**Kick-off: six-axis industrial robot arm for large panels**

Integrators who build gluing cells for truck, bus and caravan plants want a six-axis robot arm that lays hot-melt glue on long panels. They also want it to carry panel grippers. We plan 1,000 a year, each with its stand, glue head and hoses, but without the control cabinet.

**Work**
- Payload is 155 kg at the tool face, glue head included. Reach is 2.85 m from the turning axis to the wrist centre.
- The base turns ±150°. The three main axes reach 100°/s, the wrist axes 130°/s.
- A gripped panel has up to 100 kg m² about a wrist axis. The wrist brings it to speed within 0.3 s.
- The bead lies within 1 mm of its programmed line.

**Fits**
- Tool face to ISO 9409-1-160-11-M12.
- Four M20 floor anchors in a square, on a 1,220 mm circle. Existing conveyors put the robot's feet 500 mm above the floor.
- The existing cabinet has six 400 V drive modules of 25 A each, and 24 V for brakes.
- The melter's glue hose is 48 mm thick, its heater lead 32 mm in its sleeve and 9 mm without. The glue head runs at up to 200 °C.

**Site**
- Halls at 5 to 45 °C, with dust and splashes.
- Robot and stand weigh at most 2,200 kg, for the plants' fork trucks.
- With the drives off, a fitter can free each joint by hand to release a trapped person.
- Joint positions survive six months unplugged.
- Plant fitters may not service charged pressure vessels.

**Money and shop**
- Works cost is €32,000.
- We are heavy-machine builders with our own gear shop. Our largest mill cannot cover a metre in one setting, and no single piece may need a mould or die above €15,000.

---

**What full stretch asks**

The reach is made of 320 mm from the turning axis to the shoulder, 1,125 mm of lower arm, and √(1,392.5² + 200²) = 1,407 mm from elbow to wrist centre. Setting the shoulder 320 mm forward shortens the arm that its drive must lift. The tool face lies 200 mm beyond the wrist centre.

The payload alone puts 155 × 9.81 × 2.73 = 4,150 N m on the shoulder. With the arm's own weight I estimate 12,300 N m, to be confirmed by weighing the links. The turning axis also feels some 670 kg of arm and load at 0.32 m, another 2,100 N m, so its bearings see about 14,400 N m of tilt.

**Taking half the shoulder's load off the motor**

A 236:1 reducer at 82% efficiency would need 12,300 / (236 × 0.82) = 64 N m from its motor. A 36 N m motor draws 24.5 A, so this one would draw about 43 A, and the cabinet gives 25 A. The arm needs a balancer.

A counterweight 0.6 m behind the shoulder would have to weigh about 1,000 kg, which breaks the 2,200 kg limit. A gas cylinder is compact, but the plants may not service it. I choose steel coil springs.

Three nested springs of 23, 18 and 15 mm wire pull a crank pin 200 mm from the shoulder axis. Their rates are about 28, 17 and 17 N/mm. They pull about 17 kN with the arm upright, where the line of pull crosses the axis and gives no torque. At 85° they are 212 mm shorter and pull about 30 kN on a 196 mm lever, or 5,900 N m. That leaves the drive 6,400 N m there and at most 6,500 on the way, which is 34 of the motor's 36 N m.

**Six drives, two kinds of gearing**

Axes 1, 2, 3 and 6 use bought cycloidal reducers with their own main bearings. Buying two more for axes 4 and 5 would be simpler, but our gear shop can make spur trains, and the cost aim decides for those. Three stages give 57.8:1 on axis 4 and 132.5:1 on axis 5.

- **Axis 1:** it turns level, so it needs torque only to accelerate. Stretched out and loaded, the arm has roughly 3,600 kg m², and the 9,800 N m peak gives 2.7 rad/s². The bearings take 20,000 N m of tilt.
- **Axis 2:** 6,500 N m needed, 7,000 rated. Axis 1's peak of 9,800 N m and the balancer's offset pull, 30 kN × 0.17 m = 5,100, tilt its bearings with 14,900 at most, and they take 15,000.
- **Axis 3:** the payload asks 155 × 9.81 × 1.6 = 2,430 N m and the forearm about 2,000 by estimate. The drive is rated 4,800, and its bearings take 11,000 N m of tilt, of which axis 1's peak gives at most 9,800.
- **Axes 4 and 5:** the load asks 155 × 9.81 × 0.2 = 304 N m, plus about 50 for the wrist itself. They are rated 1,020 and 980 N m, with peaks of 2,500 and 2,400 for swinging panels.
- **Axis 6:** 600 N m rated, 1,500 peak.

The gears are 16MnCr5, hobbed, case-hardened and ground. Ten M10 screws hold the last wheel of axis 5 by friction: 10 × 43 kN × 0.15 × 0.039 m = 2,500 N m. That barely tops the 2,400 peak, so two 12 mm spring pins back them up; they shear only at 2 × 52 kN × 0.039 m = 4,100 N m.

**Iron for the arm, plate for the stand**

Aluminium links look lighter. Iron is about 2.4 times as stiff, though, so an 11 mm iron wall becomes 27 mm of aluminium. That saves under a tenth of the mass at a much higher price per kilogram. The links are therefore hollow ductile iron, sand-cast on cores, which also keeps us clear of expensive dies. Cast faces carry 3 mm for machining. The lower arm is longer than the mill can cover, so each hub is machined in its own settings.

The gear covers and the wrist's cable cover are cast aluminium. Each gear cover sits on one round dowel hole and one slot, because aluminium grows more than its iron case between 5 and 45 °C.

The stand is six mild-steel plates: a 20 mm floor, four 12 mm walls and a 40 mm top. A casting of that size would need a large pattern for a plain box. The foot seats are faced after welding, which brings them to 500 mm. A tilt of 14,400 N m along a diagonal pulls one anchor, 1,220 mm from its opposite, with 11.8 kN, before dead weight helps. An emergency stop pulls harder; that load, and the anchors for it, must be worked out before release.

**Cables through a turning base**

Cables outside the base would have to wrap round it through 340°. I use a hollow reducer and offset its motor by 158 mm. A steel tube with an 80 mm bore keeps oil from the cables. Across this joint the motor cables lose their jackets, so that loose cores can twist.

Higher up, one harness climbs the lower arm and runs through the 44 mm bore of axis 4's spindle. Motor 6 has loose leads that loop round axis 5 under the cable cover.

The 48 mm glue hose does not fit through that bore, so it stays outside. It runs through a conduit on a rail above the elbow, where a bought retraction unit pays out slack. A 10 mm laminate plate keeps most of the glue head's heat from the wrist.

**Stops, brakes and memory**

A pin under the frame meets a fixed stop on the base just past ±170°. Axis 1's peak puts 9,800 / 0.298 = 33 kN on it, 111 mm below its seat. That is about 380 MPa in the 46 mm shank, so the pin is quenched and tempered 42CrMo4. A runaway at 110°/s would snap it, with ½ × 3,600 × 1.92² = 6,600 J. Pin and fixed stop must together absorb that, and the motor's push, within the 20° that the turn can spare. They miss this: 6,600 + 9,800 × 0.35 = 10,000 J over 104 mm at the pin is a mean of 96 kN, almost three times the 33 kN above. Pin, seat and fixed stop, and what yields between them, are still to be worked out. Polyurethane blocks end axes 2 and 3, and need the same sum.

Every motor has a spring brake. Six sealed buttons on the frame release them one at a time from the cabinet's 24 V. Freed at full stretch, though, axis 2 drops the tool face with 6,400 / 2.73 = 2,300 N, which no fitter can hold. So each rotor also has a 10 mm hexagon socket in its rear end, behind a rubber plug; for motor 5 the plug is in the cable cover. A ratchet with a 500 mm handle and a 150 mm bit comes with the robot, but isn't in the model yet. It turns the motor against its closed brake, so the joint needs no supply and stays where the fitter leaves it. Axis 2 asks most: 6,500 / (236 × 0.82) = 34 N m to lift the arm, and 40 N m for the brake that I order there, or 150 N on the handle. One turn moves the stretched arm's tool face 73 mm. A brake that was turned this way is tested before the next start. A 3.6 Ah battery keeps the turn counts at about 0.5 mA.

**Building and servicing it**

Reducer 1 and the base go onto the upturned frame, which is then turned over onto the stand. The lower arm follows. The balancer is built aside, and a screw jack holds its springs while the crank pin goes in. The arm housing with axis 4, the tube, the extender and the finished wrist come next, then hoses, harnesses, covers and oil.

Each motor sits on a pilot with four screws. Oil rooms have plugs for filling and draining. The boards come away with their cover.

**Check against the brief**

The model that follows still lacks the changes I ask of the stops and gears; both hold up its release, as do the sums still open.

- **Reach:** met to the nearest 10 mm; 2,848 mm level, with axis 2 at its 85° end.
- **Payload:** not shown yet. Axes 2 and 3 have less than a tenth in hand on estimated weights. The links' weights and centres must first be summed from the model, and motor 2's 36 N m confirmed for 45 °C; then the robot is to be tested. A load centred more than about 0.2 m beyond the tool face must stay short of full stretch.
- **Turn and speed:** turn met, ±170°, of which the stop may take 20°. The gearing allows 110°/s on the main axes and at least 150°/s at the wrist. Lifting the full load at full stretch isn't shown, and is to be tested: at 100°/s axis 2 asks 6,500 × 1.75 / 0.82 = 14 kW from a 5.5 kW motor for about a second. Its torque curve must show 34 N m at 3,930 rpm, or motor and ratio must change.
- **100 kg m² in 0.3 s:** met by calculation; axis 6 is slowest at 2.27 / 15 = 0.15 s, before its motor's inertia.
- **Bead within 1 mm:** not met, and worst at full stretch. Axis 4 has 5 arcmin of play, which is 0.7 mm at a nozzle 500 mm from the wrist centre, and axis 5 has 4 arcmin, another 0.6 mm. The two act at right angles, so together they shift the bead by up to 0.9 mm, which leaves almost nothing for the other joints. A usual arcminute at axis 1 adds 0.8 mm. Play in the wrist gears and at axis 1 must be cut until all joints together stay within 1 mm, and not just by thicker teeth, which would jam when warm; the whole is then to be tested.
- **Mass:** met, with about 1,920 kg by my sum of pieces.
- **Tool face, anchors, foot height:** sizes met, with eleven M12 on 160 mm, four 22 mm holes on 1,220 mm and feet at 20 + 441 + 39 = 500 mm.
- **25 A:** met at stall torque, with 24.5 A. Short peaks ask about 61 A on axis 2, 44 on axis 3 and 38 on axis 1. Whether the modules' overload covers them must be asked of the buyer, and tested; if not, the peaks must come down.
- **Hoses and hot glue head:** they fit, 48 + 9 mm beside the glue valve's two 8 mm lines in a 70 mm conduit, as long as the heater lead's sleeve ends at the lower arm and the 9 mm lead goes on alone through the conduit. The insulation is to be tested. With the conduit on, programs can use only part of the wrist's ranges; which part must be worked out.
- **Temperature, dust and splashes:** to be tested.
- **Freeing by hand:** met by calculation, with the ratchet and at most 150 N on its handle, also without the cabinet's 24 V; to be tested on all six joints. Motor 6 points into the wrist's fork, so the ratchet reaches it only with axis 5 at least 40° from straight; otherwise axis 5 is turned first. The brake buttons are only for a joint that carries no weight, and a label beside them, which the model leaves out, says so. The push that a freed joint then needs is to be tested.
- **Six months unplugged:** met by calculation; 3,600 / 0.5 = 7,200 h, or 300 days.
- **No charged vessels:** met.
- **€32,000 and the tooling limit:** not costed; the works cost at 1,000 a year and the price of each mould are needed before release. Own spur trains, iron castings and a plate stand serve them.
- **Mill:** met; metre-long pieces are machined in several settings.

Two limits pass to the controller. At full stretch the turning bearings have 5,600 N m left for acceleration, so axis 2 may not use its full peak there. Reducer 6's bearings take 2,000 N m of tilt, so axes 4 and 5 may not put their full peaks into a gripped panel; the 0.3 s target asks about 1,100.

design.py (build123d, millimetres) builds the pieces and their assembly, and ends with product, the parts list, where each made piece names the folder of its shop programs. Its other words: bodies: what moves as one, the first standing still; joins: how the copies of a body hold; joints: a tree, each at 0 in the pose drawn; loops: pins that close a linkage; couples: gears, screws, belts and cables; springs: their two ends; cables: drawn only; order: each copy with the way it comes from, and how far; show: about six seconds of the product at work; stands: false if it is held, hung or bolted down; mounted: what a wall, door or bench holds; yearly: how many are made in a year; spec: the ratings, loads, sizes and flows of such a product; drives: what moves each axis; tools: tool points with their payload; unit: two parts of one bought reducer or screw; harnesses: wires and cables with their ends, holds and runs, cut to length. Part 1 of 5:

FILE: design.py
"""Six-axis industrial robot, 155 kg at 2.85 m, on its pedestal, with hose pack and hot-melt glue head."""
import math
from collections import namedtuple
from functools import cache

from build123d import *


# ---------------------------------------------------------------- axes
PEDESTAL_H = 500
SHOULDER = (320, 780)  # axis 2: ahead of axis 1, above the feet
LOWER_ARM = 1125  # axis 2 to axis 3
ELBOW_RISE = 200  # axis 3 to axis 4
FOREARM = 1392.5  # axis 3 to axis 5, along axis 4
FLANGE = 200  # axis 5 to the tool face
POSE = (-60, -26, 16.8, 5, 100, 0)
RANGES = ((-170, 170), (-65, 85), (-180, 70), (-300, 300), (-130, 130), (-360, 360))
SPEEDS = (110, 110, 110, 190, 150, 210)

# Each link has x forward, y to the left and z up when all axes are at zero.
BASE = Pos(0, 0, PEDESTAL_H) * Rot(0, 0, -90)
LINK1 = BASE * Rot(0, 0, POSE[0])
LINK2 = LINK1 * Pos(SHOULDER[0], 0, SHOULDER[1]) * Rot(0, POSE[1], 0)
LINK3 = LINK2 * Pos(0, 0, LOWER_ARM) * Rot(0, POSE[2], 0)
LINK4 = LINK3 * Pos(0, 0, ELBOW_RISE) * Rot(POSE[3], 0, 0)
WRIST = LINK4 * Pos(FOREARM, 0, 0)
LINK5 = WRIST * Rot(0, POSE[4], 0)
LINK6 = LINK5 * Pos(FLANGE, 0, 0) * Rot(POSE[5], 0, 0)

# ---------------------------------------------------------------- shop sizes
STOCK = 3  # on cast faces that are machined
CORE_PRINT = 60  # length
PAD_R = 17  # corners of a milled pad
LEAD = 1  # lead-in chamfer
PLAY = 0.04  # off a pilot's diameter
WIDE_PLAY = 0.15  # off a pilot over 140 that places no gear
PRESS = 0.04  # on a pressed shaft's diameter
SLOT_TRAVEL = 0.5  # of a dowel in its slot, each way: the places of the holes scatter, and an aluminium cover grows on its iron case
SHIM = 0.5  # nominal; picked from 0.1 to 1 to preload a pair of taper roller bearings
GASKET, GASKET_GAP = 3, 2  # closed-cell foam, free and under its cover
PITCH = {3: 0.5, 4: 0.7, 5: 0.8, 6: 1, 8: 1.25, 10: 1.5, 12: 1.75, 16: 2, 20: 1.5, 24: 3}  # M20 is the oil plugs' fine thread
TAP_DRILL = {3: 2.5, 4: 3.3, 5: 4.2, 6: 5, 8: 6.8, 10: 8.5, 12: 10.2, 16: 14, 20: 18.5, 24: 21}
CLEARANCE = {3: 3.4, 4: 4.5, 5: 5.5, 6: 6.6, 8: 9, 10: 11, 12: 13.5, 16: 17.5}
FIXTURE_HOLE = 6.6  # holds a casting on the mill's table

# ---------------------------------------------------------------- drive units
Motor = namedtuple("Motor", "body flange circle screw pilot length shaft reach socket fins kg rating")  # fins: on so many sides
MOTORS = {
    "Long motor": Motor(164, 176, 200, 12, 130, 305, 32, 50, 264, 2, 29, "5.5 kW, 36 Nm at stall, up to 4500 rpm,"),
    "Short motor": Motor(164, 176, 200, 12, 130, 262, 32, 50, 220, 4, 24, "4.5 kW, 26 Nm at stall, up to 4500 rpm,"),
    "Roll motor": Motor(128, 134, 152, 10, 110, 240, 24, 50, 204, 0, 14, "3.3 kW, 19 Nm at stall, up to 3000 rpm,"),
    "Wrist motor": Motor(100, 104, 118, 8, 80, 195, 16, 26, 30, 4, 7.5, "2.2 kW, 8 Nm at stall, up to 4000 rpm,"),
}
MOTOR_FLANGE = 16  # thickness
MOTOR_PILOT = 7  # height
HAND_KEY = 10  # hexagon socket in a rotor's rear end, for the ratchet that frees a joint
# The case flange seats on z = 0
Reducer = namedtuple("Reducer", "flange thick circle count screw body spigot carrier reach out_circle out_count out_screw bore ratio kg rating")
REDUCERS = {
    1: Reducer(444, 28, 400, 24, 12, 372, 45, 320, 100, 270, 16, 16, 92, 210, 92, "hollow cycloidal reducer 4900 Nm, tilting moment 20000 Nm,"),
    2: Reducer(395, 30, 374, 24, 12, 353, 65, 310, 95, 262, 16, 16, 50, 236, 102, "cycloidal reducer 7000 Nm, tilting moment 15000 Nm,"),
    3: Reducer(325, 24, 304, 20, 12, 284, 35, 250, 80, 205, 12, 16, 50, 220, 57, "cycloidal reducer 4900 Nm, tilting moment 11000 Nm,"),
    6: Reducer(208, 22, 190, 16, 8, 170, 35, 140, 50, 76, 8, 10, 32, 105, 14, "cycloidal reducer 600 Nm, tilting moment 2000 Nm,"),
}
REDUCER_PILOT = 18  # height
REDUCER_CORD, REDUCER_GROOVE = 3, (4, 8)  # the O-ring on a reducer's pilot
SQUEEZED = 0.8  # of an O-ring's cord

# ---------------------------------------------------------------- sketches and bodies
# A place across an axis is (y, z) for X, (x, z) for Y and (x, y) for Z; a level is measured along the axis.
SIDES = {"+X": (1, 0, 0), "-X": (-1, 0, 0), "+Y": (0, 1, 0), "-Y": (0, -1, 0), "+Z": (0, 0, 1), "-Z": (0, 0, -1)}


def across(axis, level):
    return {"X": Plane.YZ.offset(level), "Y": Plane.XZ.offset(-level), "Z": Plane.XY.offset(level)}[axis[-1]]


def spot(axis, level, at=(0, 0)):
    return across(axis, level).from_local_coords(at)


def facing(side, level, at=(0, 0), x=None):
    """A place on that level whose z points to the side."""
    return Plane(spot(side, level, at), x_dir=SIDES.get(x, x) or across(side, 0).x_dir, z_dir=SIDES[side]).location


def polar(r, angle, at=(0, 0)):
    return at[0] + r * math.cos(math.radians(angle)), at[1] + r * math.sin(math.radians(angle))


def ring(d, count, at=(0, 0)):
    """A bolt circle whose holes straddle the axes."""
    return [polar(d / 2, (k + 0.5) * 360 / count, at) for k in range(count)]


def mirrored(points):
    return [*points, *[(u, -v) for u, v in points if v]]


def polygon(points, r=0):
    with BuildSketch() as sketch:
        with BuildLine():
            Polyline(*points, close=True)
        make_face()
        if r:
            fillet(sketch.vertices(), r)
    return sketch.face()


def oblong(u0, u1, v0, v1, r=0):
    return polygon([(u0, v0), (u1, v0), (u1, v1), (u0, v1)], r)


def square(size, r, at=(0, 0)):
    return oblong(at[0] - size / 2, at[0] + size / 2, at[1] - size / 2, at[1] + size / 2, r)


def belt(circles, inset=0):
    """The taut outline round circles (u, v, r), which are listed anticlockwise."""
    pairs = list(zip(circles, circles[1:] + circles[:1]))
    leave = [math.degrees(math.atan2(b[1] - a[1], b[0] - a[0]) - math.acos((a[2] - b[2]) / math.dist(a[:2], b[:2]))) for a, b in pairs]
    with BuildSketch() as sketch:
        with BuildLine():
            for k, (a, b) in enumerate(pairs):
                wrap = (leave[k] - leave[k - 1]) % 360
                ThreePointArc(*[polar(a[2] - inset, leave[k] - wrap * f, a) for f in (1, 0.5, 0)])
                Line(polar(a[2] - inset, leave[k], a), polar(b[2] - inset, leave[k], b))
        make_face()
    return sketch.face()


def slab(axis, outline, low, high, rounds=(0, 0), to=None):
    """An outline extruded along an axis, or drafted to another, with the edges of its low and high end rounded."""
    with BuildPart() as part:
        if to:
            loft([across(axis, low) * outline, across(axis, high) * to], ruled=True)
        else:
            extrude(across(axis, low) * outline, high - low, dir=SIDES["+" + axis])
        for end, r in zip((0, -1), rounds):
            if r:
                fillet(part.faces().sort_by(getattr(Axis, axis))[end].edges(), r)
    return part.part


def turned(axis, profile, at=(0, 0), r=0):
    """A profile of (radius, level) revolved about an axis, with its corners rounded by r or by their own third number."""
    with BuildSketch() as sketch:
        add(polygon([p[:2] for p in profile]))
        for p in profile:
            if p[0] and (radius := p[2] if len(p) > 2 else r):
                fillet(sketch.vertices().sort_by_distance((*p[:2], 0))[0], radius)
    place = facing("+" + axis, 0, at, x=-across(axis, 0).x_dir - across(axis, 0).y_dir)
    return Solid.revolve(place * Plane.XZ.location * sketch.face(), 360, Axis(spot(axis, 0, at), SIDES["+" + axis]))


def rod(axis, d, low, high, at=(0, 0)):
    return Solid.make_cylinder(d / 2, high - low, Plane(facing("+" + axis, low, at)))


def boss(axis, d, root, top, at=(0, 0)):
    """A drafted round boss, d across at its top."""
    return turned(axis, [(0, root), (d / 2 + abs(top - root) / 20, root), (d / 2, top), (0, top)], at)


def lofted(axis, sections, ruled=False):
    """A body through sections (level, outline)."""
    return Solid.make_loft([(across(axis, level) * outline).outer_wire() for level, outline in sections], ruled)


def gear_outline(module, teeth, thinned):
    """Involute teeth of 20 degrees, one of them on +x."""
    pitch_r = module * teeth / 2
    base_r, root_r, tip_r = pitch_r * math.cos(math.radians(20)), pitch_r - 1.25 * module, pitch_r + module

    def half(r):
        roll = [math.acos(min(base_r / v, 1)) for v in (pitch_r, r)]
        return math.degrees((math.pi * module / 2 - thinned) / (2 * pitch_r) + math.tan(roll[0]) - roll[0] - math.tan(roll[1]) + roll[1])

    start = max(base_r, root_r)
    flank = [start + (tip_r - start) * (k / 4) ** 1.5 for k in range(5)]
    arcs = [flank[::2]] if teeth > 60 else [flank[:3], flank[2:]]
    edges = []
    for k in range(teeth):
        middle = 360 * k / teeth
        for way in (-1, 1):
            edges += [Edge.make_three_point_arc(*[polar(r, middle + way * half(r)) for r in arc]) for arc in arcs]
            if root_r < base_r:
                edges.append(Edge.make_line(*[polar(r, middle + way * half(r)) for r in (root_r, base_r)]))
        edges.append(Edge.make_three_point_arc(*[polar(tip_r, middle + way * half(tip_r)) for way in (-1, 0, 1)]))
        edges.append(Edge.make_line(polar(root_r, middle + half(root_r)), polar(root_r, middle + 360 / teeth - half(root_r))))
    return Wire(edges)


def tooth_gaps(module, teeth, low, high, thinned):
    """What hob and grinding wheel take from a blank between two levels of z."""
    return slab("Z", Face(Wire.make_circle(module * (teeth / 2 + 3)), [gear_outline(module, teeth, thinned)]), low, high)


# ---------------------------------------------------------------- machined features
Flat = namedtuple("Flat", "side level")  # all that stands beyond the level is faced off
Seat = namedtuple("Seat", "side level d depth at inner lead", defaults=((0, 0), 0, 0))  # a round floor on the level, with its wall; inner: the cored hole in it
Pad = namedtuple("Pad", "side level size at")  # a square pad, faced
Holes = namedtuple("Holes", "way mouths d depth kind sink", defaults=("through", None))  # kinds: through, tapped, tapped through, reamed, to the point, reamed to the point, flat; sink: counterbore (d, depth)
Slot = namedtuple("Slot", "side level at toward d depth")  # a reamed dowel hole, milled longer along the line to the other dowel


def holes(side, level, points, d, depth, kind="through", sink=None):
    return Holes(Vector(SIDES[side]), [spot(side, level, p) for p in points], d, depth, kind, sink)


def holes_at(place, points, d, depth, kind="tapped", sink=None):
    return Holes(Plane(place).z_dir, [(place * Pos(*p)).position for p in points], d, depth, kind, sink)


def slot_place(slot):
    """The middle of its mouth, with x along it."""
    return facing(slot.side, slot.level, slot.at, x=tuple(spot(slot.side, 0, slot.toward) - spot(slot.side, 0, slot.at)))


def drilled_depth(hole):
    """How deep the drill's full diameter goes."""
    return hole.depth + {"tapped": 2 * PITCH.get(hole.d, 0), "reamed": 2}.get(hole.kind, 0)


def drill_size(hole):
    return TAP_DRILL[hole.d] if "tapped" in hole.kind else hole.d - 0.25 * ("reamed" in hole.kind)


def cutters(feature):
    """The room that a machined feature clears."""
    if isinstance(feature, Flat):
        return [facing(feature.side, feature.level) * rod("Z", 4000, 0, 50)]
    if isinstance(feature, Pad):
        return [facing(feature.side, feature.level, feature.at) * slab("Z", square(feature.size, PAD_R), 0, 3 * STOCK)]
    if isinstance(feature, Slot):
        return [slot_place(feature) * slab("Z", belt([(way * SLOT_TRAVEL, 0, feature.d / 2) for way in (-1, 1)]), -feature.depth, 1)]
    if isinstance(feature, Seat):
        r, top, lead = feature.d / 2, feature.depth, feature.lead
        mouth = [(r, top - lead), (r + lead + 0.5, top + 0.5), (0, top + 0.5)] if lead else [(r, top), (0, top)]
        return [facing(feature.side, feature.level, feature.at) * turned("Z", [(0, 0), (r, 0), *mouth])]
    r, core, deep = feature.d / 2, drill_size(feature) / 2, drilled_depth(feature)
    profile = [(feature.sink[0] / 2, 1), (feature.sink[0] / 2, -feature.sink[1]), (r, -feature.sink[1])] if feature.sink else [(r, 1)]
    profile.append((r, -feature.depth))
    if deep > feature.depth:
        profile += [(core, -feature.depth), (core, -deep), (0, -deep - core * math.tan(math.radians(20)))]
    else:
        profile.append((0, -deep - 0.6 * core * ("point" in feature.kind)))
    tool = turned("Z", [(0, 1), *profile])
    return [Plane(mouth, z_dir=feature.way).location * tool for mouth in feature.mouths]


def machined(blank, cuts):
    """A casting, bar or plate after its machined features."""
    with BuildPart() as part:
        add(blank)
        add([room for feature in cuts.values() for room in cutters(feature)], mode=Mode.SUBTRACT)
    return part.part


def motor_seat(name, kind, side, level, at):
    """Pad, H7 pilot and four tapped holes of a motor flange."""
    motor = MOTORS[kind]
    return {
        f"{name} pad": Pad(side, level, motor.flange + 12, at),
        f"{name} pilot": Seat(side, level - sum(SIDES[side]) * (MOTOR_PILOT + 2), motor.pilot, MOTOR_PILOT + 2, at, motor.pilot - 2 * STOCK, LEAD),
        f"{name} screws": holes(side, level, ring(motor.circle, 4, at), motor.screw, 2 * motor.screw + 1 - 3 * (motor.screw > 8), "tapped"),
    }


def clip_hole(place):
    return holes_at(place, [(0, 0)], 6, 12)


def zero_mark(side, level, at):
    """One of a joint's two pin holes. They stand in line with the axis at zero, where the calibration gauge enters both."""
    return holes(side, level + 3 * sum(SIDES[side]), [at], 6, 10, "reamed to the point")


def oil_port(place, depth, spot_face=6):
    """M20 x 1.5 port for a DIN 908 plug, which goes in with thread sealant until its collar seats at the place."""
    return holes_at(place * Pos(0, 0, spot_face), [(0, 0)], 20, depth + spot_face, "tapped through", (30, spot_face))


# ---------------------------------------------------------------- base
FOOT_TOP = 50
FOOT_BOLTS = [polar(400, 90 * k + a) for k in range(4) for a in (37.5, 52.5)]
FOOT_DOWELS = [polar(400, angle) for angle in (45, 225)]
FOOT = [(150, 150), (300, 150), (378, 205), (378, 360), (205, 360), (150, 300)]
BASE_WALL = [(354, 8, 0), (351, 40, 30), (330, 166, 26), (304, 197, 20), (250, 205, 25), (232, 236, 40), (224, 270, 3), (212, 270, 3), (210, 200, 8), (180, 200, 0), (178, 208, 0),
             (62, 208, 0), (62, 168, 4), (165, 168, 20), (195, 184, 30), (296, 183, 16), (316, 158, 20), (339, 8, 0)]
STOP_LUG = [(262, 192), (266, 212), (320, 212), (332, 140), (324, 140), (300, 188)]
STOP_LUG_ANGLES = [way * (20 + 15 * k) for way in (-1, 1) for k in range(10)]
STOP_PIN_R = 298
BASE_BACK = -624
SOCKET_Z = 90
REDUCER1_Z = 300
DECK_Z = REDUCER1_Z - REDUCERS[1].reach
TUNNEL_TOP, CLIP_BRIDGE = 176, 70
BASE_CLIP_SCREWS = [(-390, y) for y in (-54, 52, 100)]
BASE_CLIPS = [facing("+Z", CLIP_BRIDGE, at, x=(0, at[1], 0)) for at in BASE_CLIP_SCREWS]
TUNNEL_PLUGS = [facing("+Z", TUNNEL_TOP - 2, at) for at in BASE_CLIP_SCREWS]  # a driver reaches each clip through the roof
# Axis 1's oil leaves by a hole in the reducer's carrier, and runs down a gallery to the plugs at the front
DRAIN_AT, DRAIN_D, DRAIN_RING = (142, 0), 10, (14, 2)  # the O-ring's bore and cord
BASE_PLUG = Plane((264, 0, 199), z_dir=(1, 0, 3)).location
GALLERY_PLUG = Plane((320, 0, 164), z_dir=(9, 0, -1)).location
BASE_CUTS = {
    "fixture holes": holes("+Z", FOOT_TOP, mirrored([(345, 330), (-345, 330)]), FIXTURE_HOLE, FOOT_TOP - 7),
    "foot pads": Flat("-Z", 0),
    "carrier seat": Seat("+Z", DECK_Z, REDUCERS[1].carrier, 8, inner=124, lead=LEAD),
    "carrier screws": holes("-Z", 166, ring(REDUCERS[1].out_circle, REDUCERS[1].out_count), CLEARANCE[16], 35, sink=(28, 4)),
    "foot bolts": holes("-Z", 0, FOOT_BOLTS, 25, FOOT_TOP + 1),
    "foot dowels": holes("-Z", 0, FOOT_DOWELS, 20, 22, "reamed"),
    "foot bolt faces": holes("+Z", FOOT_TOP, FOOT_BOLTS, 48, 2, "flat"),
    "stop lug threads": holes("+Z", 212, [polar(STOP_PIN_R, a) for a in STOP_LUG_ANGLES], 12, 18, "tapped"),
    "plate screws": holes("-X", BASE_BACK, [(y, z) for y in (-128, 128) for z in (30, 95, 155)], 6, 14, "tapped"),
    "gallery": holes_at(GALLERY_PLUG, [(0, 0)], TAP_DRILL[20], 186, "flat"),
    "front port": oil_port(BASE_PLUG, 24),
    "gallery port": oil_port(GALLERY_PLUG, 18, 18),
    "drain": holes("+Z", DECK_Z, [DRAIN_AT], DRAIN_D, 22, sink=(DRAIN_RING[0] + 2 * DRAIN_RING[1], SQUEEZED * DRAIN_RING[1])),
    **{f"tunnel port {k + 1}": oil_port(place, 17, 2) for k, place in enumerate(TUNNEL_PLUGS)},
    "zero mark": zero_mark("-Y", -227, (0, 256)),
    **{f"clip {k + 1}": clip_hole(place) for k, place in enumerate(BASE_CLIPS)},
}


@cache
def cast_base():
    with BuildPart() as part:
        add(slab("X", oblong(-140, 140, 8, TUNNEL_TOP, 14), BASE_BACK, -270))  # cable tunnel
        with PolarLocations(0, 2):
            for way in (-1, 1):
                add(slab("Z", polygon([(x, way * y) for x, y in FOOT], 28), 8, FOOT_TOP, (0, 8)))
                add(slab("Z", belt([(*polar(400, way * a), 34) for a in (37.5, 52.5)]), -STOCK, 9))
        for angle in (90 * k + a for k in range(4) for a in (29.5, 60.5)):  # a rib on each side of a foot
            add(Rot(0, 0, angle) * slab("Y", polygon([(300, 30), (414, 30), (410, 56), (316, 178), (300, 178)], 8), -9, 9, (5, 5)))
        add(turned("Z", [(0, 0), (347, 0), (322, 160), (300, 188), (0, 188)]), mode=Mode.SUBTRACT)
        add(turned("Z", BASE_WALL))
        add(slab("Y", polygon([(152, 166), (318, 142), (318, 178), (285, 192), (152, 192)], 4), -18, 18, (3, 3)))  # holds the oil gallery
        add(GALLERY_PLUG * boss("Z", 38, -14, 6))
        lug = slab("Y", polygon(STOP_LUG, 4), -16, 16, (3, 3))
        add([Rot(0, 0, angle) * lug for angle in STOP_LUG_ANGLES])
        add(slab("Y", polygon([(-262, 185), (-272, 270), (-326, 270), (-350, 170), (-295, 170)], 6), -25, 25, (4, 4)))  # fixed stop
        add(slab("X", oblong(-118, 118, -10, 158, 12), BASE_BACK - 1, -285), mode=Mode.SUBTRACT)
        add([slab("X", oblong(-128, 128, -10, roof, 12), BASE_BACK + 24, front, (6, 6)) for roof, front in ((157, -335), (164, -420))], mode=Mode.SUBTRACT)  # thin between the rim and the plugs
        add(slab("Z", oblong(BASE_BACK, -440, -130, 130), 10, 20))  # shuts the live terminals in where the tunnel overhangs the pedestal
        add(slab("Z", oblong(-404, -376, -130, 130), CLIP_BRIDGE - 22, CLIP_BRIDGE))  # bridge for the cable clips
        add(slab("X", oblong(-70, 70, 58, 148, 14), 300, 380) - turned("Z", [(0, 50), (344, 50), (327, 155), (0, 155)]), mode=Mode.SUBTRACT)  # rating plate's recess
        add(slab("X", oblong(-6, 6, 0, 26, 4), 330, 360), mode=Mode.SUBTRACT)  # notch on the centre line
        add(rod("Z", REDUCERS[1].carrier - 2 * STOCK, DECK_Z + STOCK, 220), mode=Mode.SUBTRACT)
    return part.part


def make_base():
    return machined(cast_base(), BASE_CUTS)


# ---------------------------------------------------------------- frame
SKIRT = [(0, REDUCER1_Z - STOCK), (232, REDUCER1_Z - STOCK), (238, 312, 10), (235, 402, 16), (0, 402)]
DRUM = [(0, -90), (210, -90, 4), (213, -25, 60), (201, 25, 80), (193, 85, 7), (0, 85)]
PYLON = [(385, 92, 262, -85, 140), (480, 95, 412, -85, 120), (580, 100, 470, -85, 96), (720, 128, 510, -85, 83)]  # z, x from and to, y from and to
PYLON_ROOM = [(115, 410), (240, 410), (250, 448), (292, 458), (292, 566), (242, 578), (191, 606), (152, 644), (130, 644), (120, 580)]
NOSE_ROOM = [(235, 444), (335, 444), (392, 489), (431, 543), (425, 588), (374, 571), (320, 564), (235, 564)]
BOARD_BOX = [(92, 410), (175, 390), (311, 440), (316, 545), (288, 672), (140, 680), (92, 620)]
BOARD_ROOM = [(110, 424), (178, 416), (295, 454), (299, 543), (274, 656), (148, 662), (110, 612)]
BOARD_FACE = 247
BOARD_COVER_SCREWS = [(281, 663), (145, 670), (101, 566), (112, 413), (303, 446)]
GUSSET_BOSSES = [(72, 590), (70, 446), (5, 450), (-50, 430)]
LEFT_EAR = [(135, 560), (135, 760), (-40, 828), (-153, 863), (-262, 863), (-345, 802), (-420, 716), (-422, 640), (-333, 540), (-212, 390), (-64, 390), (-64, 560)]
EAR_POCKET, EAR_WEB = [(-284, 535), (-205, 428), (-90, 428), (-90, 625), (78, 625), (78, 738), (-50, 764), (-100, 818), (-160, 838), (-250, 838), (-284, 808)], 15  # on its inner side
RIGHT_EAR = [(-130, 365), (-275, 735), (-335, 775), (-405, 748), (-422, 660), (-300, 365)]
BALANCER_PIVOT = (-355, 680)
BALANCER_Y = -215
EAR_GAP, EAR = 155, 28  # from the balancer's axis; thickness
EAR_BOSS = 197  # from the balancer's axis to the trunnion's seat
TRUNNION_D = 50
MOTOR1_AT, MOTOR1_Z = (-137, 79), 407
MOTOR2_Y, REDUCER2_Y = 85, -35
CABLE_TUBE_D, CABLE_TUBE_SEAT = 90, 92  # the seal's track passes the seat without touching it
FRAME_CLIP = facing("+Y", BALANCER_Y + EAR_GAP + EAR, (-26, 590), x="-X")
EAR_CLIP = facing("+Y", BALANCER_Y + EAR_GAP + EAR, (40, 772), x=(1, 0, 0.2))
HOSE_CLIP, HEATER_CLIP = [facing("-Y", BALANCER_Y - EAR_GAP - EAR, at, x="-Z") for at in ((-235, 440), (-255, 530))]
SPLIT_CLIP = facing("-X", 92, (-48, 478), x="-Z")
SHELF = facing("+Z", MOTOR1_Z + STOCK, (75, -180), x=(1, -2, 0))
SKIRT_PLUG = facing("+Y", 234, (0, 322))  # drains the gutter round the reducer's case
LEVEL_PLUG = facing("-Y", -238, (0, 371))  # axis 1's oil spills here at 362: over the main bearings, the tube's seal and two thirds of the input mesh
FILLER_PLUG = facing("+Z", 401, (25, 105))
CABLE_WAY_D, CABLE_WAY_WALL, GROMMET_BORE = 70, 18, 17
CABLE_WAYS = [facing("-Y", -85, (180, 490)), facing("-X", 92, (125, 540))]  # into the board room
SERVICE_CAP = facing("+X", 303, (137, 632))
DRUM_PLUGS = [facing("+Y", 76, at) for at in ((332, 917), (428, 868))]
POCKET_FLOOR = 50  # under motor 2; it is the wall of axis 2's oil room
DRUM_DRAIN = (285, 626)  # a gallery from the bottom of that room to the service cap
STOP_PIN_Z, STOP_PIN_SHANK = 360, 46
HOOP_PAD = (-385, BALANCER_Y, 888)  # the frame stands on this and on a boss of the cradle's floor while it is milled
FRAME_CUTS = {
    "upright fixture holes": holes("+Z", 400, [(-110, -270), (-160, -345), (-170, -270), (-190, -200), (-225, -270), (-240, -345)], FIXTURE_HOLE, 36),
    "level fixture holes": holes("+Y", BALANCER_Y + EAR_GAP + EAR, [(-60, 790), (-200, 820), (-120, 620)], FIXTURE_HOLE, EAR + 1),
    "far level fixture holes": holes("-Y", BALANCER_Y - EAR_GAP - EAR, [(-292, 416), (-268, 416), (-300, 442)], FIXTURE_HOLE, EAR + 1),
    "skirt face": Flat("-Z", REDUCER1_Z),
    "reducer 1 pilot": Seat("-Z", REDUCER1_Z + 20, REDUCERS[1].body, 20, inner=REDUCERS[1].body - 2 * STOCK, lead=LEAD),
    "reducer 1 screws": holes("-Z", REDUCER1_Z, ring(REDUCERS[1].circle, REDUCERS[1].count), 12, 26, "tapped"),
    "stop pin bore": Seat("-Z", STOP_PIN_Z + 56, STOP_PIN_SHANK, 56, (STOP_PIN_R, 0), STOP_PIN_SHANK - 2 * STOCK, LEAD),
    "stop pin screw": holes("+X", STOP_PIN_R + 60, [(0, STOP_PIN_Z + 28)], 10, 42, "tapped through", (16, 16)),
    **motor_seat("motor 1", "Short motor", "+Z", MOTOR1_Z, MOTOR1_AT),
    "cable tube bore": Seat("-Z", 403, CABLE_TUBE_SEAT, 29, inner=CABLE_TUBE_SEAT - 2 * STOCK, lead=LEAD),
    "shelf screws": holes_at(SHELF, [(0, -18), (0, 18)], 8, 14),
    "reducer 2 seat": Seat("-Y", REDUCER2_Y, REDUCERS[2].flange + 4, STOCK + 1, SHOULDER, REDUCERS[2].body - 2 * STOCK),
    "reducer 2 pilot": Seat("-Y", REDUCER2_Y + 20, REDUCERS[2].body, 20, SHOULDER, REDUCERS[2].body - 2 * STOCK, LEAD),
    "reducer 2 screws": holes("-Y", REDUCER2_Y, ring(REDUCERS[2].circle, REDUCERS[2].count, SHOULDER), 12, 24, "tapped"),
    "cover face": Flat("+Y", BOARD_FACE),
    **motor_seat("motor 2", "Long motor", "+Y", MOTOR2_Y, SHOULDER),
    "cover screws": holes("+Y", BOARD_FACE, BOARD_COVER_SCREWS, 6, 12, "tapped"),
    "boss threads": holes("+Y", BOARD_FACE, GUSSET_BOSSES, 12, 16, "tapped"),
    "lifting eye": holes("+Y", 12, [(384, 1008)], 18, 25),
    "skirt oil port": oil_port(SKIRT_PLUG, 52),
    "level oil port": oil_port(LEVEL_PLUG, 28),
    "filler oil port": oil_port(FILLER_PLUG, 28),
    "service gallery": holes("-Y", 33, [DRUM_DRAIN], 12, 108, "flat"),
    "service port": holes_at(SERVICE_CAP, [(0, 0)], 20, 15, "tapped"),
    "drum oil port 1": oil_port(DRUM_PLUGS[0], 42),
    "drum oil port 2": oil_port(DRUM_PLUGS[1], 42),
    "zero mark 1": zero_mark("-Y", -237, (0, 326)),
    "zero mark 2": zero_mark("+X", SHOULDER[0] + 212, (-28, SHOULDER[1])),
    **{f"clip {k + 1}": clip_hole(place) for k, place in enumerate((FRAME_CLIP, EAR_CLIP, HOSE_CLIP, HEATER_CLIP, SPLIT_CLIP))},
}
for ear, side, way in (("left", "+Y", 1), ("right", "-Y", -1)):
    FRAME_CUTS[f"{ear} ear face"] = Seat(side, BALANCER_Y + way * EAR_BOSS, 112, STOCK + 1, BALANCER_PIVOT, TRUNNION_D - 2 * STOCK)
    FRAME_CUTS[f"{ear} ear bore"] = Seat(side, BALANCER_Y + way * (EAR_GAP - 2), TRUNNION_D, EAR_BOSS - EAR_GAP + 2, BALANCER_PIVOT, TRUNNION_D - 2 * STOCK, LEAD)
    FRAME_CUTS[f"{ear} ear screws"] = holes(side, BALANCER_Y + way * EAR_BOSS, ring(74, 4, BALANCER_PIVOT), 8, 18, "tapped")


@cache
def cast_frame():
    left, right = BALANCER_Y + EAR_GAP, BALANCER_Y - EAR_GAP
    hoop = Pos(BALANCER_PIVOT[0], BALANCER_Y, BALANCER_PIVOT[1]) * Rot(0, -8.5, 0)
    with BuildPart() as part:
        add(lofted("Z", [(z, oblong(*sizes, 22)) for z, *sizes in PYLON]))
        add(turned("Y", DRUM, SHOULDER))
        add(slab("Y", polygon([(452, 644), (270, 644), (270, 425), (366, 482)], 14), 30, 200, (10, 0)) - rod("Y", 380, 0, POCKET_FLOOR, SHOULDER), mode=Mode.SUBTRACT)
        add(turned("Y", [(0, 55), (170, 55, 14), (178, 90), (0, 90)], SHOULDER) & slab("Z", oblong(0, 600, 0, 100), 664, 1000), mode=Mode.SUBTRACT)
        add(slab("Y", square(184, 20, SHOULDER), 50, MOTOR2_Y + STOCK))
        fillet(part.edges(Select.NEW), 8)
        add([plug * turned("Z", [(0, -26), (23, -26), (19, 3, 2), (0, 3)]) for plug in DRUM_PLUGS])
        add(slab("Y", polygon([(420, 950), (402, 1032), (284, 1032), (268, 950)], 8), -12, 12, (3, 3)))  # lifting lug
        fillet(part.edges(Select.NEW), 8)
        add(slab("Y", polygon([(502, 657), (548, 626), (428, 556), (420, 584)], 5), -130, -20, (4, 4)))  # forward stop of axis 2
        fillet(part.edges(Select.NEW), 3)
        add(slab("Y", polygon([(520, 740), (543, 628), (450, 574), (470, 660)], 4), -84, -8, to=polygon([(514, 736), (524, 634), (452, 582), (470, 660)], 4)))  # its blend into the drum
        add(slab("Y", polygon([(118, 846), (66, 862), (62, 800), (106, 750)], 5), -130, -40, (4, 4)))  # backward stop
        add(turned("Z", SKIRT))
        fillet(part.edges(Select.NEW), 14)
        add(turned("Z", [(0, STOP_PIN_Z), (44, STOP_PIN_Z, 10), (52, 420, 40), (76, 478), (0, 478)], (STOP_PIN_R, 0)))
        fillet(part.edges(Select.NEW), 8)
        add(slab("X", belt([(0, 412, 20), (0, 440, 24)]), STOP_PIN_R, STOP_PIN_R + 60, (0, 4)))  # pad on the stop pin's nose
        add([Rot(0, 0, angle) * turned("Y", [(0, 225), (d / 2 + 3, 225), (d / 2, 240, 2), (0, 240)], (0, z)) for angle, z, d in ((0, 322, 40), (12, 340, 44))])  # round the drain plug, and beside it
        add(LEVEL_PLUG * boss("Z", 40, -14, 2))
        add(slab("Z", square(184, 24, MOTOR1_AT), 362, MOTOR1_Z + STOCK, (14, 0)))
        add(SHELF * slab("Z", oblong(-18, 18, -36, 36, 10), -14, 0))
        add(slab("Y", polygon(BOARD_BOX, 12), 24, BOARD_FACE + STOCK))
        add([SERVICE_CAP * rod("Z", 42, -18, 0), SPLIT_CLIP * slab("Z", oblong(-38, 12, -12, 12, 6), -12, 0)])
        add(slab("Y", polygon([(100, 650), (30, 555), (-24, 450), (-62, 436), (-50, 398), (100, 398)], 8), 218, 236, (4, 4)))
        add(slab("Z", polygon([(-52, 234), (-30, 170), (100, 150), (100, 234)], 6), 384, 406, (5, 0)))
        add([turned("Y", [(0, 216), (17, 216, 3), (14, BOARD_FACE + STOCK), (0, BOARD_FACE + STOCK)], at) for at in GUSSET_BOSSES])
        # The balancer's cradle: two ears, a hoop and a floor
        add(slab("Y", polygon(LEFT_EAR, 40), left, left + EAR, (6, 10)))
        add(slab("Y", polygon(RIGHT_EAR, 20), right - EAR, right, (10, 6)))
        add(slab("Z", polygon([(-40, -200), (-150, right - 20), (-290, right - 20), (-205, -60)], 12), 370, 400, (6, 6)))
        add(hoop * slab("X", oblong(-183, 183, -220, 202, 170), -36, 36, (8, 8)).cut(slab("X", oblong(-158, 158, -196, 178, 150), -40, 40)))
        add([turned("Y", [(0, y), (58, y), (52, BALANCER_Y + way * (EAR_BOSS + STOCK)), (0, BALANCER_Y + way * (EAR_BOSS + STOCK))], BALANCER_PIVOT) for y, way in ((left + 10, 1), (right - 10, -1))])
        fillet(part.edges(Select.NEW), 8)
        add(slab("Z", polygon([(-320, left + 10), (-215, left + 10), (-215, left + EAR), (-320, left + EAR + 13)]), BALANCER_PIVOT[1] - 8, BALANCER_PIVOT[1] + 8, (3, 3)))  # rib to the trunnion's boss
        add(slab("Y", polygon([(-355, 680), (-250, 680), (-278, 742), (-355, 738)], 6), left + EAR - 1, left + EAR + 12, to=polygon([(-355, 680), (-292, 680), (-304, 726), (-355, 728)], 6)))  # wedge over it
        add([boss("Z", 24, 866, HOOP_PAD[2], HOOP_PAD[:2]), boss("Y", 16, right, BALANCER_Y - EAR_BOSS, (-168, 385))])
        # Cores
        add(rod("Z", STOP_PIN_SHANK - 2 * STOCK, STOP_PIN_Z - 1, 470, (STOP_PIN_R, 0)), mode=Mode.SUBTRACT)
        add(rod("Y", TRUNNION_D - 2 * STOCK, right - 60, left + 60, BALANCER_PIVOT), mode=Mode.SUBTRACT)
        add(turned("Z", [(0, 290), (183, 290), (183, 337, 4), (212, 342, 8), (212, 374, 12), (CABLE_TUBE_SEAT / 2 - STOCK, 374), (CABLE_TUBE_SEAT / 2 - STOCK, 402), (51, 402), (52, 420), (0, 420)]), mode=Mode.SUBTRACT)
        add(LEVEL_PLUG * turned("Z", [(0, -52), (13, -52, 8), (13, -25, 2), (0, -25)]), mode=Mode.SUBTRACT)  # the tap's run-out under the oil room's roof
        add(turned("Z", [(0, 335), (28, 335), (28, 392), (62, 392), (62, 420), (0, 420)], MOTOR1_AT), mode=Mode.SUBTRACT)
        add(turned("Y", [(0, -95), (201, -95), (200, REDUCER2_Y - STOCK), (173.5, REDUCER2_Y - STOCK), (173.5, 35, 4), (62, 35), (62, 95), (0, 95)], SHOULDER), mode=Mode.SUBTRACT)
        add(slab("Y", polygon(BOARD_ROOM, 10), 72, 260, (8, 0)), mode=Mode.SUBTRACT)
        add(slab("Y", polygon(PYLON_ROOM, 10), -67, 90, (8, 0)), mode=Mode.SUBTRACT)
        add(slab("Y", polygon(NOSE_ROOM, 10), -66, 12, (8, 8)), mode=Mode.SUBTRACT)
        add(slab("Y", polygon(EAR_POCKET, 24), left - 1, left + EAR - EAR_WEB, (0, 8)), mode=Mode.SUBTRACT)
        add([place * rod("Z", CABLE_WAY_D, -CABLE_WAY_WALL - 7, 12) for place in CABLE_WAYS], mode=Mode.SUBTRACT)
        add(slab("Y", oblong(268, 290, 610, 650, 8), 60, 158, (0, 4)))  # holds axis 2's oil gallery
    return part.part


def make_frame():
    return machined(cast_frame(), FRAME_CUTS)


# ---------------------------------------------------------------- lower arm
ARM_INNER = -135
ARM_OUTER = -295
ARM_WALL = 11
ARM_ROWS = [(-70, -150, 172, -292), (110, -112, 243, -292), (265, -74, 258, -290), (410, -83, 230, -285), (565, -103, 198, -282), (750, -122, 170, -279), (943, -136, 146, -276), (LOWER_ARM, -148, 148, -274)]  # z, back, front, outer side
ELBOW = (0, LOWER_ARM)
REDUCER3_Y = -94
CARRIER2_Y, CARRIER3_Y = REDUCER2_Y - REDUCERS[2].reach, REDUCER3_Y - REDUCERS[3].reach
CRANK_ANGLE = 180 + math.degrees(math.atan2(SHOULDER[1] - BALANCER_PIVOT[1], SHOULDER[0] - BALANCER_PIVOT[0]))  # the balancer pulls through axis 2 when the arm is upright
CRANK = polar(200, CRANK_ANGLE)
CLEVIS_SLOT = [polar(r, CRANK_ANGLE + a) for r, a in ((150, -21), (270, -30), (290, 10), (270, 66), (150, 43), (140, 10))]  # the rod and its eye swing in it
CRANK_PIN_D, CLEVIS_GAP, CLEVIS_INNER = 40, 25, -165  # the gap is to each side of the balancer's axis
CRANK_FACE = ARM_OUTER + 2
ARM_WINDOWS = [(-14, 735), (16, 537)]
ARM_BOSSES = [(78, 604), (90, 487), (-57, 590), (-48, 461)]
SHOULDER_DAMPERS = [Rot(0, angle, 0) * facing(side, 0, (-114, 240)) for angle, side in ((29, "+X"), (2, "-X"))]
ELBOW_DAMPERS = [Pos(0, 0, LOWER_ARM) * Rot(0, angle, 0) * facing(side, 0, (-122, 203)) for angle, side in ((189, "+X"), (171, "-X"))]
SHOULDER_DAMPER, ELBOW_DAMPER = (32, 48, 30), (22, 46, 20)  # width, length, height
DAMPER_SCREWS, DAMPER_FOOT = mirrored([(0, 12)]), 5
ARM_CLIP = facing("-Y", ARM_OUTER, (50, 179), x="+X")
ELBOW_BRACKET = facing("-Y", ARM_OUTER, (-146, LOWER_ARM), x="+X")
HOSE_SADDLE = Plane((193, -211, 645), x_dir=(0, 1, 0), z_dir=(1, 0, 0.15)).location
HOSE_PLATE_SCREWS = mirrored([(-24, 52), (24, 52)])
LOWER_ARM_CUTS = {
    "fixture holes": holes("+Y", ARM_INNER, [(165, 300), (-30, 330), (80, 900), (-70, 880)], FIXTURE_HOLE, 16),
    "outer fixture holes": holes("-Y", -291, [(165, 300), (-30, 330), (80, 900), (-70, 880)], FIXTURE_HOLE, 30),
    "carrier 2 seat": Seat("+Y", CARRIER2_Y, REDUCERS[2].carrier, 8, inner=120, lead=LEAD),
    "carrier 3 seat": Seat("+Y", CARRIER3_Y, REDUCERS[3].carrier, 8, ELBOW, 100, LEAD),
    "carrier 2 screws": holes("-Y", CARRIER2_Y - 33, ring(REDUCERS[2].out_circle, REDUCERS[2].out_count), CLEARANCE[16], 34, sink=(28, 3)),
    "carrier 3 screws": holes("-Y", CARRIER3_Y - 33, ring(REDUCERS[3].out_circle, REDUCERS[3].out_count, ELBOW), CLEARANCE[16], 34, sink=(28, 13)),
    "crank pin face": Seat("-Y", CRANK_FACE, 82, CRANK_FACE - ARM_OUTER + 1, CRANK, CRANK_PIN_D - 2 * STOCK),
    "crank pin bore": Seat("-Y", CLEVIS_INNER + 1, CRANK_PIN_D, CLEVIS_INNER + 1 - CRANK_FACE, CRANK, CRANK_PIN_D - 2 * STOCK, LEAD),
    "crank pin screws": holes("-Y", CRANK_FACE, ring(62, 2, CRANK), 6, 14, "tapped"),
    **{f"damper {k + 1}": holes_at(place, DAMPER_SCREWS, 6, 14) for k, place in enumerate(SHOULDER_DAMPERS + ELBOW_DAMPERS)},
    "zero mark 2": zero_mark("+X", 202, (-106, 0)),
    "zero mark 3": zero_mark("-X", -162, (-185, LOWER_ARM)),
    "clip": clip_hole(ARM_CLIP),
    "bracket screws": holes_at(ELBOW_BRACKET, [(0, -11), (0, 11)], 6, 14),
    "hose plate screws": holes_at(HOSE_SADDLE, HOSE_PLATE_SCREWS, 6, 12),
}


def arm_section(back, front, outer, wall=0):
    """A box with bevelled corners, drafted from the parting in its middle."""
    x0, x1, y0, y1 = back + wall, front - wall, outer + wall, ARM_INNER - wall
    wide, deep, middle = 38 - wall / 2, 24 - wall / 2, (y0 + y1) / 2
    return polygon([(x0 + wide, y0), (x1 - wide, y0), (x1 - 5, y0 + deep), (x1, middle), (x1 - 5, y1 - deep), (x1 - wide, y1), (x0 + wide, y1), (x0 + 5, y1 - deep), (x0, middle), (x0 + 5, y0 + deep)], 16)


@cache
def cast_lower_arm():
    with BuildPart() as part:
        add(lofted("Z", [(z, arm_section(*sizes)) for z, *sizes in ARM_ROWS]))
        add(turned("Y", [(0, -93), (202, -93, 4), (202, ARM_OUTER - 40), (0, ARM_OUTER - 40)]))
        fillet(part.edges(Select.NEW), 14)
        split(bisect_by=across("Y", ARM_OUTER), keep=Keep.BOTTOM)
        add(lofted("Z", [(z + (z == LOWER_ARM), arm_section(*sizes, ARM_WALL)) for z, *sizes in ARM_ROWS]) - rod("Y", 384, ARM_OUTER, 0), mode=Mode.SUBTRACT)
        add(turned("Y", [(0, -134), (160, -134, 4), (163, -205, 200), (159, ARM_OUTER, 4), (0, ARM_OUTER)], ELBOW))
        add(slab("Y", polygon([polar(r, 90 - a) for r, a in ((190, 2), (190, 29), (266, 29), (266, 2))], 4), ARM_INNER - 6, -94, (0, 3)))
        fillet(part.edges(Select.NEW), 4)
        add(slab("Y", polygon([polar(r, 90 - a, ELBOW) for r, a in ((180, 171), (180, 189), (227, 189), (227, 171))], 4), ARM_INNER - 6, -110, (0, 3)))
        add([turned("Y", [(0, ARM_INNER - 8), (17, ARM_INNER - 8), (14, ARM_INNER + 10, 3), (0, ARM_INNER + 10)], at) for at in ARM_BOSSES])
        add([HOSE_SADDLE * boss("Z", 22, -24, 0, at) for at in HOSE_PLATE_SCREWS])
        add(turned("Y", [(0, -80), (183, -80), (182, CARRIER2_Y + 8, 3), (152, CARRIER2_Y + 8), (152, CARRIER2_Y + STOCK), (60, CARRIER2_Y + STOCK), (60, CARRIER2_Y - 32), (170, CARRIER2_Y - 32, 20), (176, -300), (0, -300)]), mode=Mode.SUBTRACT)
        add(turned("Y", [(0, -120), (148, -120), (147, CARRIER3_Y + 8, 3), (122, CARRIER3_Y + 8), (122, CARRIER3_Y + STOCK), (50, CARRIER3_Y + STOCK), (50, CARRIER3_Y - 32), (141, CARRIER3_Y - 32, 14), (144, -300), (0, -300)], ELBOW), mode=Mode.SUBTRACT)
        add(ELBOW_BRACKET * slab("Z", oblong(-7, 10, -21, 21, 5), -26, 0, (4, 0)))
        add(slab("Y", belt([(*polar(186, CRANK_ANGLE - 25), 12), (*CRANK, 44), (*polar(186, CRANK_ANGLE + 25), 12)]), ARM_OUTER, CLEVIS_INNER + 9, (0, 4)))  # crank boss
        add(slab("Y", polygon(CLEVIS_SLOT), BALANCER_Y - CLEVIS_GAP, BALANCER_Y + CLEVIS_GAP, (5, 5)), mode=Mode.SUBTRACT)
        add([rod("Y", 76, ARM_INNER - 30, ARM_INNER + 5, at) for at in ARM_WINDOWS], mode=Mode.SUBTRACT)
        add(rod("Y", 36, ARM_INNER - 4, ARM_INNER + 5, (205, 228)), mode=Mode.SUBTRACT)  # casting datum
        add(turned("Y", [(272, ARM_INNER + 1), (320, ARM_INNER - 4), (324, ARM_INNER + 1)]) & slab("Y", polygon([(0, 0), polar(400, 59), polar(400, 93)]), ARM_OUTER, 0), mode=Mode.SUBTRACT)  # step over the dampers
        add([slab("X", oblong(y - 7, y + 7, 900, 945, 6), 115, 170) for y in (-200, -166)], mode=Mode.SUBTRACT)  # strap slots
        add(slab("Y", belt([(45, 315, 48), (45, 470, 48)]), -300, -250), mode=Mode.SUBTRACT)  # the harness goes in here
        add(slab("Y", belt([(15, 700, 45), (10, 800, 45)]), -300, -250), mode=Mode.SUBTRACT)
        add(slab("Z", oblong(-55, 55, -264, -208, 26), LOWER_ARM - 190, LOWER_ARM - 100), mode=Mode.SUBTRACT)  # and out through the hub
    return part.part


def make_lower_arm():
    return machined(cast_lower_arm(), LOWER_ARM_CUTS)


# ---------------------------------------------------------------- arm housing and the gear case of axis 4
# Run-out, the places of the seats in case and cover, a wheel's growth as it is shrunk on, and gears 15 K warmer than the case close a mesh by 0.09 at most, all at once.
# The backlash leaves 5 arcmin of play at axis 4 and 4 at axis 5 when cold, which is 0.3 mm at the tool face.
Stage = namedtuple("Stage", "module pinion wheel toward backlash")  # toward: the way from the wheel to its pinion; each of the two is thinned by half the backlash
ROLL_STAGES = [Stage(3, 18, 71, 5, 0.12), Stage(2, 17, 89, 37, 0.1), Stage(1, 40, 112, -80, 0.1)]  # from the joint to the motor, 57.8:1
TILT_STAGES = [Stage(3, 18, 86, 180, 0.12), Stage(2, 17, 100, 180, 0.1), Stage(1.5, 21, 99, 180, 0.1)]  # 132.5:1


def shaft_places(joint, stages):
    places = [joint]
    for stage in stages:
        places.append(polar(stage.module * (stage.pinion + stage.wheel) / 2, stage.toward, places[-1]))
    return places


Bearing = namedtuple("Bearing", "bore outer width cup cone roller rollers lean grams")
BEARINGS = {"30204": Bearing(20, 47, 15.25, 12, 14, 6.3, 14, 11.067, 120), "32920": Bearing(100, 140, 25, 20, 25, 9.5, 32, 11, 1150), "32924": Bearing(120, 165, 29, 23, 29, 11, 34, 11, 1800)}
SEALS = {"150x180x12": (150, 180, 12), "130x150x8": (130, 150, 8), "100x120x10": (100, 120, 10), "90x110x12": (90, 110, 12), "60x80x8": (60, 80, 8)}
ROLL_AXIS, ROLL_COUNTER, ROLL_FAST, MOTOR4_AT = ROLL_SHAFTS = shaft_places((0, ELBOW_RISE), ROLL_STAGES)
HUB3 = [(0, -130), (174, -130, 3), (174, -66, 30), (146, -8, 60), (112, 40, 10), (0, 40)]
BARREL = [(0, 88), (102, 88), (121, 76, 10), (122, 15, 80), (106, -70, 150), (96, -210, 400), (102, -320, 40), (120, -360), (0, -360)]
BARREL_FRONT, BARREL_FLAT = 85, -108
CASE = [(0, 200, 130), (250, 172, 48), (250, 305, 48), (95, 280, 105)]
CASE_FRONT, CASE_FLOOR, CASE_JOINT, CASE_BACK = -350, -364, -420, -470
CASE_RIM = 20
CASE_POCKETS = [(-122.5, 200, 180), (-78.5, 106, 230), (50, 86, 283), (215, 123, 283), (288, 172, 0), (288, 305, 0), (190, 357, 78), (80, 374, 99), (-63, 305, 121)]  # y, z, outward
CASE_SCREWS = [(y, z) for y, z, _ in CASE_POCKETS]
CASE_DOWELS = [(288, 240), (-112.5, 249)]
MOTOR3_Y, MOTOR4_X = 55, -343
FRONT_CUP, REAR_CUP = 42, -340
COUNTER_FRONT, FAST_FRONT, COUNTER_BACK = -350, -358, -460.25  # backs of the two gear shafts' bearing cups
CUP_SEAT = 14  # depth
RAIL_POSTS, RAIL_POST_Y, RAIL_POST_Z = (-192, -32), 58, 342
BOX = Rot(0, -POSE[1] - POSE[2], 0) * Pos(68, 40, -129) * Rot(0, 0, 45) * facing("+X", 0)  # the junction box hangs plumb
BARREL_CLIP = facing("+Y", 128, (-45, 218), x=(-1, 0, 1))
CASE_CLIP = Plane((-392, 95, 82), x_dir=(0, -1, 0), z_dir=(0, 0, -1)).location
HUB3_PLUGS = [Rot(0, angle, 0) * Plane((0, 14, 126), z_dir=(0, 0.58, 0.82)).location for angle in (200, 245)]  # axis 3 is turned to drain or to fill

ARM_HOUSING_CUTS = {
    "level fixture holes": holes("-Y", -130, [polar(196, a) for a in (5, 20)], FIXTURE_HOLE, 21),
    "post fixture holes": holes("+Y", RAIL_POST_Y, [(x - 28, RAIL_POST_Z) for x in RAIL_POSTS], FIXTURE_HOLE, RAIL_POST_Y + 1),
    "far post fixture holes": holes("-Y", -RAIL_POST_Y, [(x - 28, RAIL_POST_Z) for x in RAIL_POSTS], FIXTURE_HOLE, RAIL_POST_Y + 1),
    "lengthwise fixture holes": holes("-X", CASE_JOINT + 14, [(-92, 312), (170, 386), (190, 95)], FIXTURE_HOLE, 21),
    "reducer 3 seat": Seat("-Y", REDUCER3_Y, REDUCERS[3].flange + 4, STOCK + 1, inner=REDUCERS[3].body - 2 * STOCK),
    "reducer 3 pilot": Seat("-Y", REDUCER3_Y + 20, REDUCERS[3].body, 20, inner=REDUCERS[3].body - 2 * STOCK, lead=LEAD),
    "reducer 3 screws": holes("-Y", REDUCER3_Y, ring(REDUCERS[3].circle, REDUCERS[3].count), 12, 19, "tapped"),
    **motor_seat("motor 3", "Short motor", "+Y", MOTOR3_Y, (0, 0)),
    "barrel face": Seat("+X", BARREL_FRONT, 216, STOCK + 1, ROLL_AXIS, 170),
    "seal seat": Seat("+X", BARREL_FRONT - 12, 180, 12, ROLL_AXIS, 158, LEAD),
    "front cup seat": Seat("+X", FRONT_CUP, 165, BARREL_FRONT - 12 - FRONT_CUP, ROLL_AXIS, 146, LEAD),
    "case joint": Flat("-X", CASE_JOINT),
    "wheel room": Seat("-X", CASE_FLOOR - 2, 223, CASE_FLOOR - 2 - CASE_JOINT, ROLL_AXIS, 214),
    "rear cup seat": Seat("-X", REAR_CUP, 140, REAR_CUP - CASE_FLOOR, ROLL_AXIS, 126, LEAD),
    "countershaft seat": Seat("-X", COUNTER_FRONT, 47, CUP_SEAT, ROLL_COUNTER, 0, LEAD),
    "fast shaft seat": Seat("-X", FAST_FRONT, 47, CUP_SEAT, ROLL_FAST, 0, LEAD),
    "cover screws": holes("-X", CASE_JOINT, CASE_SCREWS, 8, 18, "tapped"),
    "cover dowels": holes("-X", CASE_JOINT, CASE_DOWELS, 8, 10, "reamed"),
    **motor_seat("motor 4", "Roll motor", "+X", MOTOR4_X, MOTOR4_AT),
    "left rail screws": holes("+Y", RAIL_POST_Y, [(x, RAIL_POST_Z) for x in RAIL_POSTS], 10, 20, "tapped"),
    "right rail screws": holes("-Y", -RAIL_POST_Y, [(x, RAIL_POST_Z) for x in RAIL_POSTS], 10, 20, "tapped"),
    "box plate screws": holes_at(BOX, [(16, -16), (60, -16)], 8, 16),
    "barrel clip": clip_hole(BARREL_CLIP),
    "case clip": holes_at(CASE_CLIP, [(0, 0)], 6, 12),
    **{f"oil port {k + 1}": oil_port(place, 46) for k, place in enumerate(HUB3_PLUGS)},
    "zero mark 3": zero_mark("-X", -174, (-84, 0)),
    "zero mark 4": zero_mark("+Z", ELBOW_RISE + 121, (62, 0)),
}


def arm_housing_throat():
    """The cast blend between barrel and hub."""
    with BuildPart() as part:
        add(turned("X", [(0, 200), (121, 200), (121, 15, 80), (105, -70, 150), (95, -210), (0, -210)], ROLL_AXIS))
        add(turned("Y", [(0, -200), (173, -200), (173, -66, 30), (145, -8, 60), (111, 39, 10), (0, 39)]))
        fillet(part.edges(Select.NEW), 25)
        add(slab("Y", oblong(-220, 72, 0, 260), BARREL_FLAT + 1, 100), mode=Mode.INTERSECT)
    return part.part


@cache
def cast_arm_housing():
    with BuildPart() as part:
        add(turned("X", BARREL, ROLL_AXIS))
        add(slab("Y", oblong(-400, 100, 0, 400), -200, BARREL_FLAT), mode=Mode.SUBTRACT)  # passes the lower arm's dampers
        add(turned("Y", HUB3))
        add(arm_housing_throat())
        add(slab("Y", square(184, 20), 0, MOTOR3_Y + STOCK))
        add(slab("Y", polygon([(128, -30), (112, 70), (60, 120), (-250, 130), (-120, -20)], 20), -45, 30, (14, 14)))  # web between hub and barrel
        add(slab("Y", polygon([(96, 84), (114, 80), (122, 0), (110, -62), (96, -62)], 5), 0, 45, (0, 4)))  # its rib
        add(turned("Y", [(0, 0), (17, 0), (14, 51, 2), (0, 51)], (102, 82)))  # calibration boss
        add(slab("Y", polygon([polar(r, a) for r, a in ((156, -3), (226, -3), (226, 24), (226, 48), (226, 73), (156, 73), (156, 35))], 3), -130, -111))  # stop of axis 3
        add(slab("X", belt(CASE), CASE_JOINT - STOCK, CASE_FRONT, (0, 24)))
        add(slab("X", square(140, 14, MOTOR4_AT), CASE_FLOOR - 12, MOTOR4_X + STOCK))
        add(rod("X", 62, CASE_FLOOR, COUNTER_FRONT + 12, ROLL_COUNTER))
        add([slab("Y", oblong(x - 40, x + 18, 260, RAIL_POST_Z + 16, 8), -RAIL_POST_Y, RAIL_POST_Y) for x in RAIL_POSTS])
        add([rod("X", 36, CASE_JOINT + 14, CASE_JOINT + 34, (p.Y, p.Z)) for p in ARM_HOUSING_CUTS["lengthwise fixture holes"].mouths])
        add(BOX * slab("Z", polygon([(-70, 30), (-70, -4), (0, -32), (76, -32), (76, 0), (10, 30)], 8), -30, 0))
        add(BARREL_CLIP * slab("Z", oblong(-36, 14, -14, 14, 8), -30, 0))
        add(CASE_CLIP * slab("Z", oblong(-30, 12, -12, 12, 6), -18, 0))
        add(rod("X", 218, BARREL_FRONT + STOCK, 220, ROLL_AXIS), mode=Mode.SUBTRACT)
        # Cores
        add(turned("Y", [(0, -135), (166, -135), (165, REDUCER3_Y - STOCK), (139, REDUCER3_Y - STOCK), (139, -70), (135, -54, 4), (104, -52), (100, -12, 20), (62, 26), (62, 70), (0, 70)]), mode=Mode.SUBTRACT)
        add(turned("Y", [(0, -56), (133, -56), (125, -18, 20), (98, 14, 10), (0, 14)]) & slab("Y", polygon([(-140, -140), (140, -140), (140, 30), (50, 96), (-140, 96)]), -60, 20), mode=Mode.SUBTRACT)  # follows the hub, clear of the barrel
        add(turned("X", [(0, 95), (87, 95), (87, 76), (79.5, 76), (79.5, FRONT_CUP + STOCK), (73, FRONT_CUP + STOCK), (76, -20), (84, -90, 60), (78, -300, 20), (63, -322), (63, REAR_CUP - STOCK),
                         (67, REAR_CUP - STOCK), (67, -380), (0, -380)], ROLL_AXIS), mode=Mode.SUBTRACT)
        add(slab("X", belt(CASE, CASE_RIM), CASE_JOINT - 10, CASE_FLOOR, (0, 6)), mode=Mode.SUBTRACT)
        add([rod("X", 24, CASE_FLOOR - 10, CASE_FLOOR + 2, at) for at in ring(MOTORS["Roll motor"].circle, 4, MOTOR4_AT)])
        add(boss("X", 64, CASE_FLOOR + 2, FAST_FRONT - CUP_SEAT, ROLL_FAST))
        add([rod("X", 41, back - CUP_SEAT - 1, back - STOCK, at) for back, at in ((COUNTER_FRONT, ROLL_COUNTER), (FAST_FRONT, ROLL_FAST))], mode=Mode.SUBTRACT)
        add([rod("X", d, floor, MOTOR4_X + 10, MOTOR4_AT) for d, floor in ((104, MOTOR4_X - MOTOR_PILOT - 3), (52, CASE_FLOOR - 1))], mode=Mode.SUBTRACT)
    return part.part


def make_arm_housing():
    return machined(cast_arm_housing(), ARM_HOUSING_CUTS)


REAR_BRACKET = facing("-X", CASE_BACK, ROLL_AXIS, x="-Y") * Rot(0, 0, -28) * Pos(-146, 0, 0)  # its threads stand well clear of both bearing seats
CASE_PORTS = [(110, 335), (0, 115)]  # filler and drain
CASE_PLUGS = [facing("-X", CASE_BACK + 1, at) for at in CASE_PORTS]
COVER_DOWEL_HOLE = (8, 11)  # in both gear covers: diameter, depth
GEAR_COVER_CUTS = {
    "joint": Flat("+X", CASE_JOINT),
    **{f"countershaft seat {k}": Seat("+X", COUNTER_BACK - SHIM, 47, 11.25 + SHIM, ROLL_SHAFTS[k], 0, LEAD) for k in (1, 2)},
    "seal seat": Seat("+X", CASE_BACK + 6, 80, 15, ROLL_AXIS, 64, LEAD),
    "dowels": holes("+X", CASE_JOINT, CASE_DOWELS, *COVER_DOWEL_HOLE, "reamed"),
    "dowel slot": Slot("+X", CASE_JOINT, CASE_DOWELS[1], CASE_DOWELS[0], *COVER_DOWEL_HOLE),  # the round hole is the one near the gear shafts
    "screws": holes("-X", CASE_BACK, CASE_SCREWS, CLEARANCE[8], 51, sink=(16, 30)),
    "bracket screws": holes_at(REAR_BRACKET, [(0, -11), (0, 11)], 6, 12),
    **{f"oil port {k + 1}": oil_port(place, 21, 1) for k, place in enumerate(CASE_PLUGS)},
}


def gear_cover_body():
    with BuildPart() as part:
        add(slab("X", belt(CASE, 1.5), CASE_BACK, CASE_JOINT + STOCK, (20, 0), to=belt(CASE)))
        slots = [[(y, z, 9.5), (*polar(20, outward, (y, z)), 11)] for y, z, outward in CASE_POCKETS]
        add([slab("X", belt(slot), CASE_BACK - 1, CASE_BACK + 28, to=belt(slot, 0.8)) for slot in slots], mode=Mode.SUBTRACT)
    return part.part
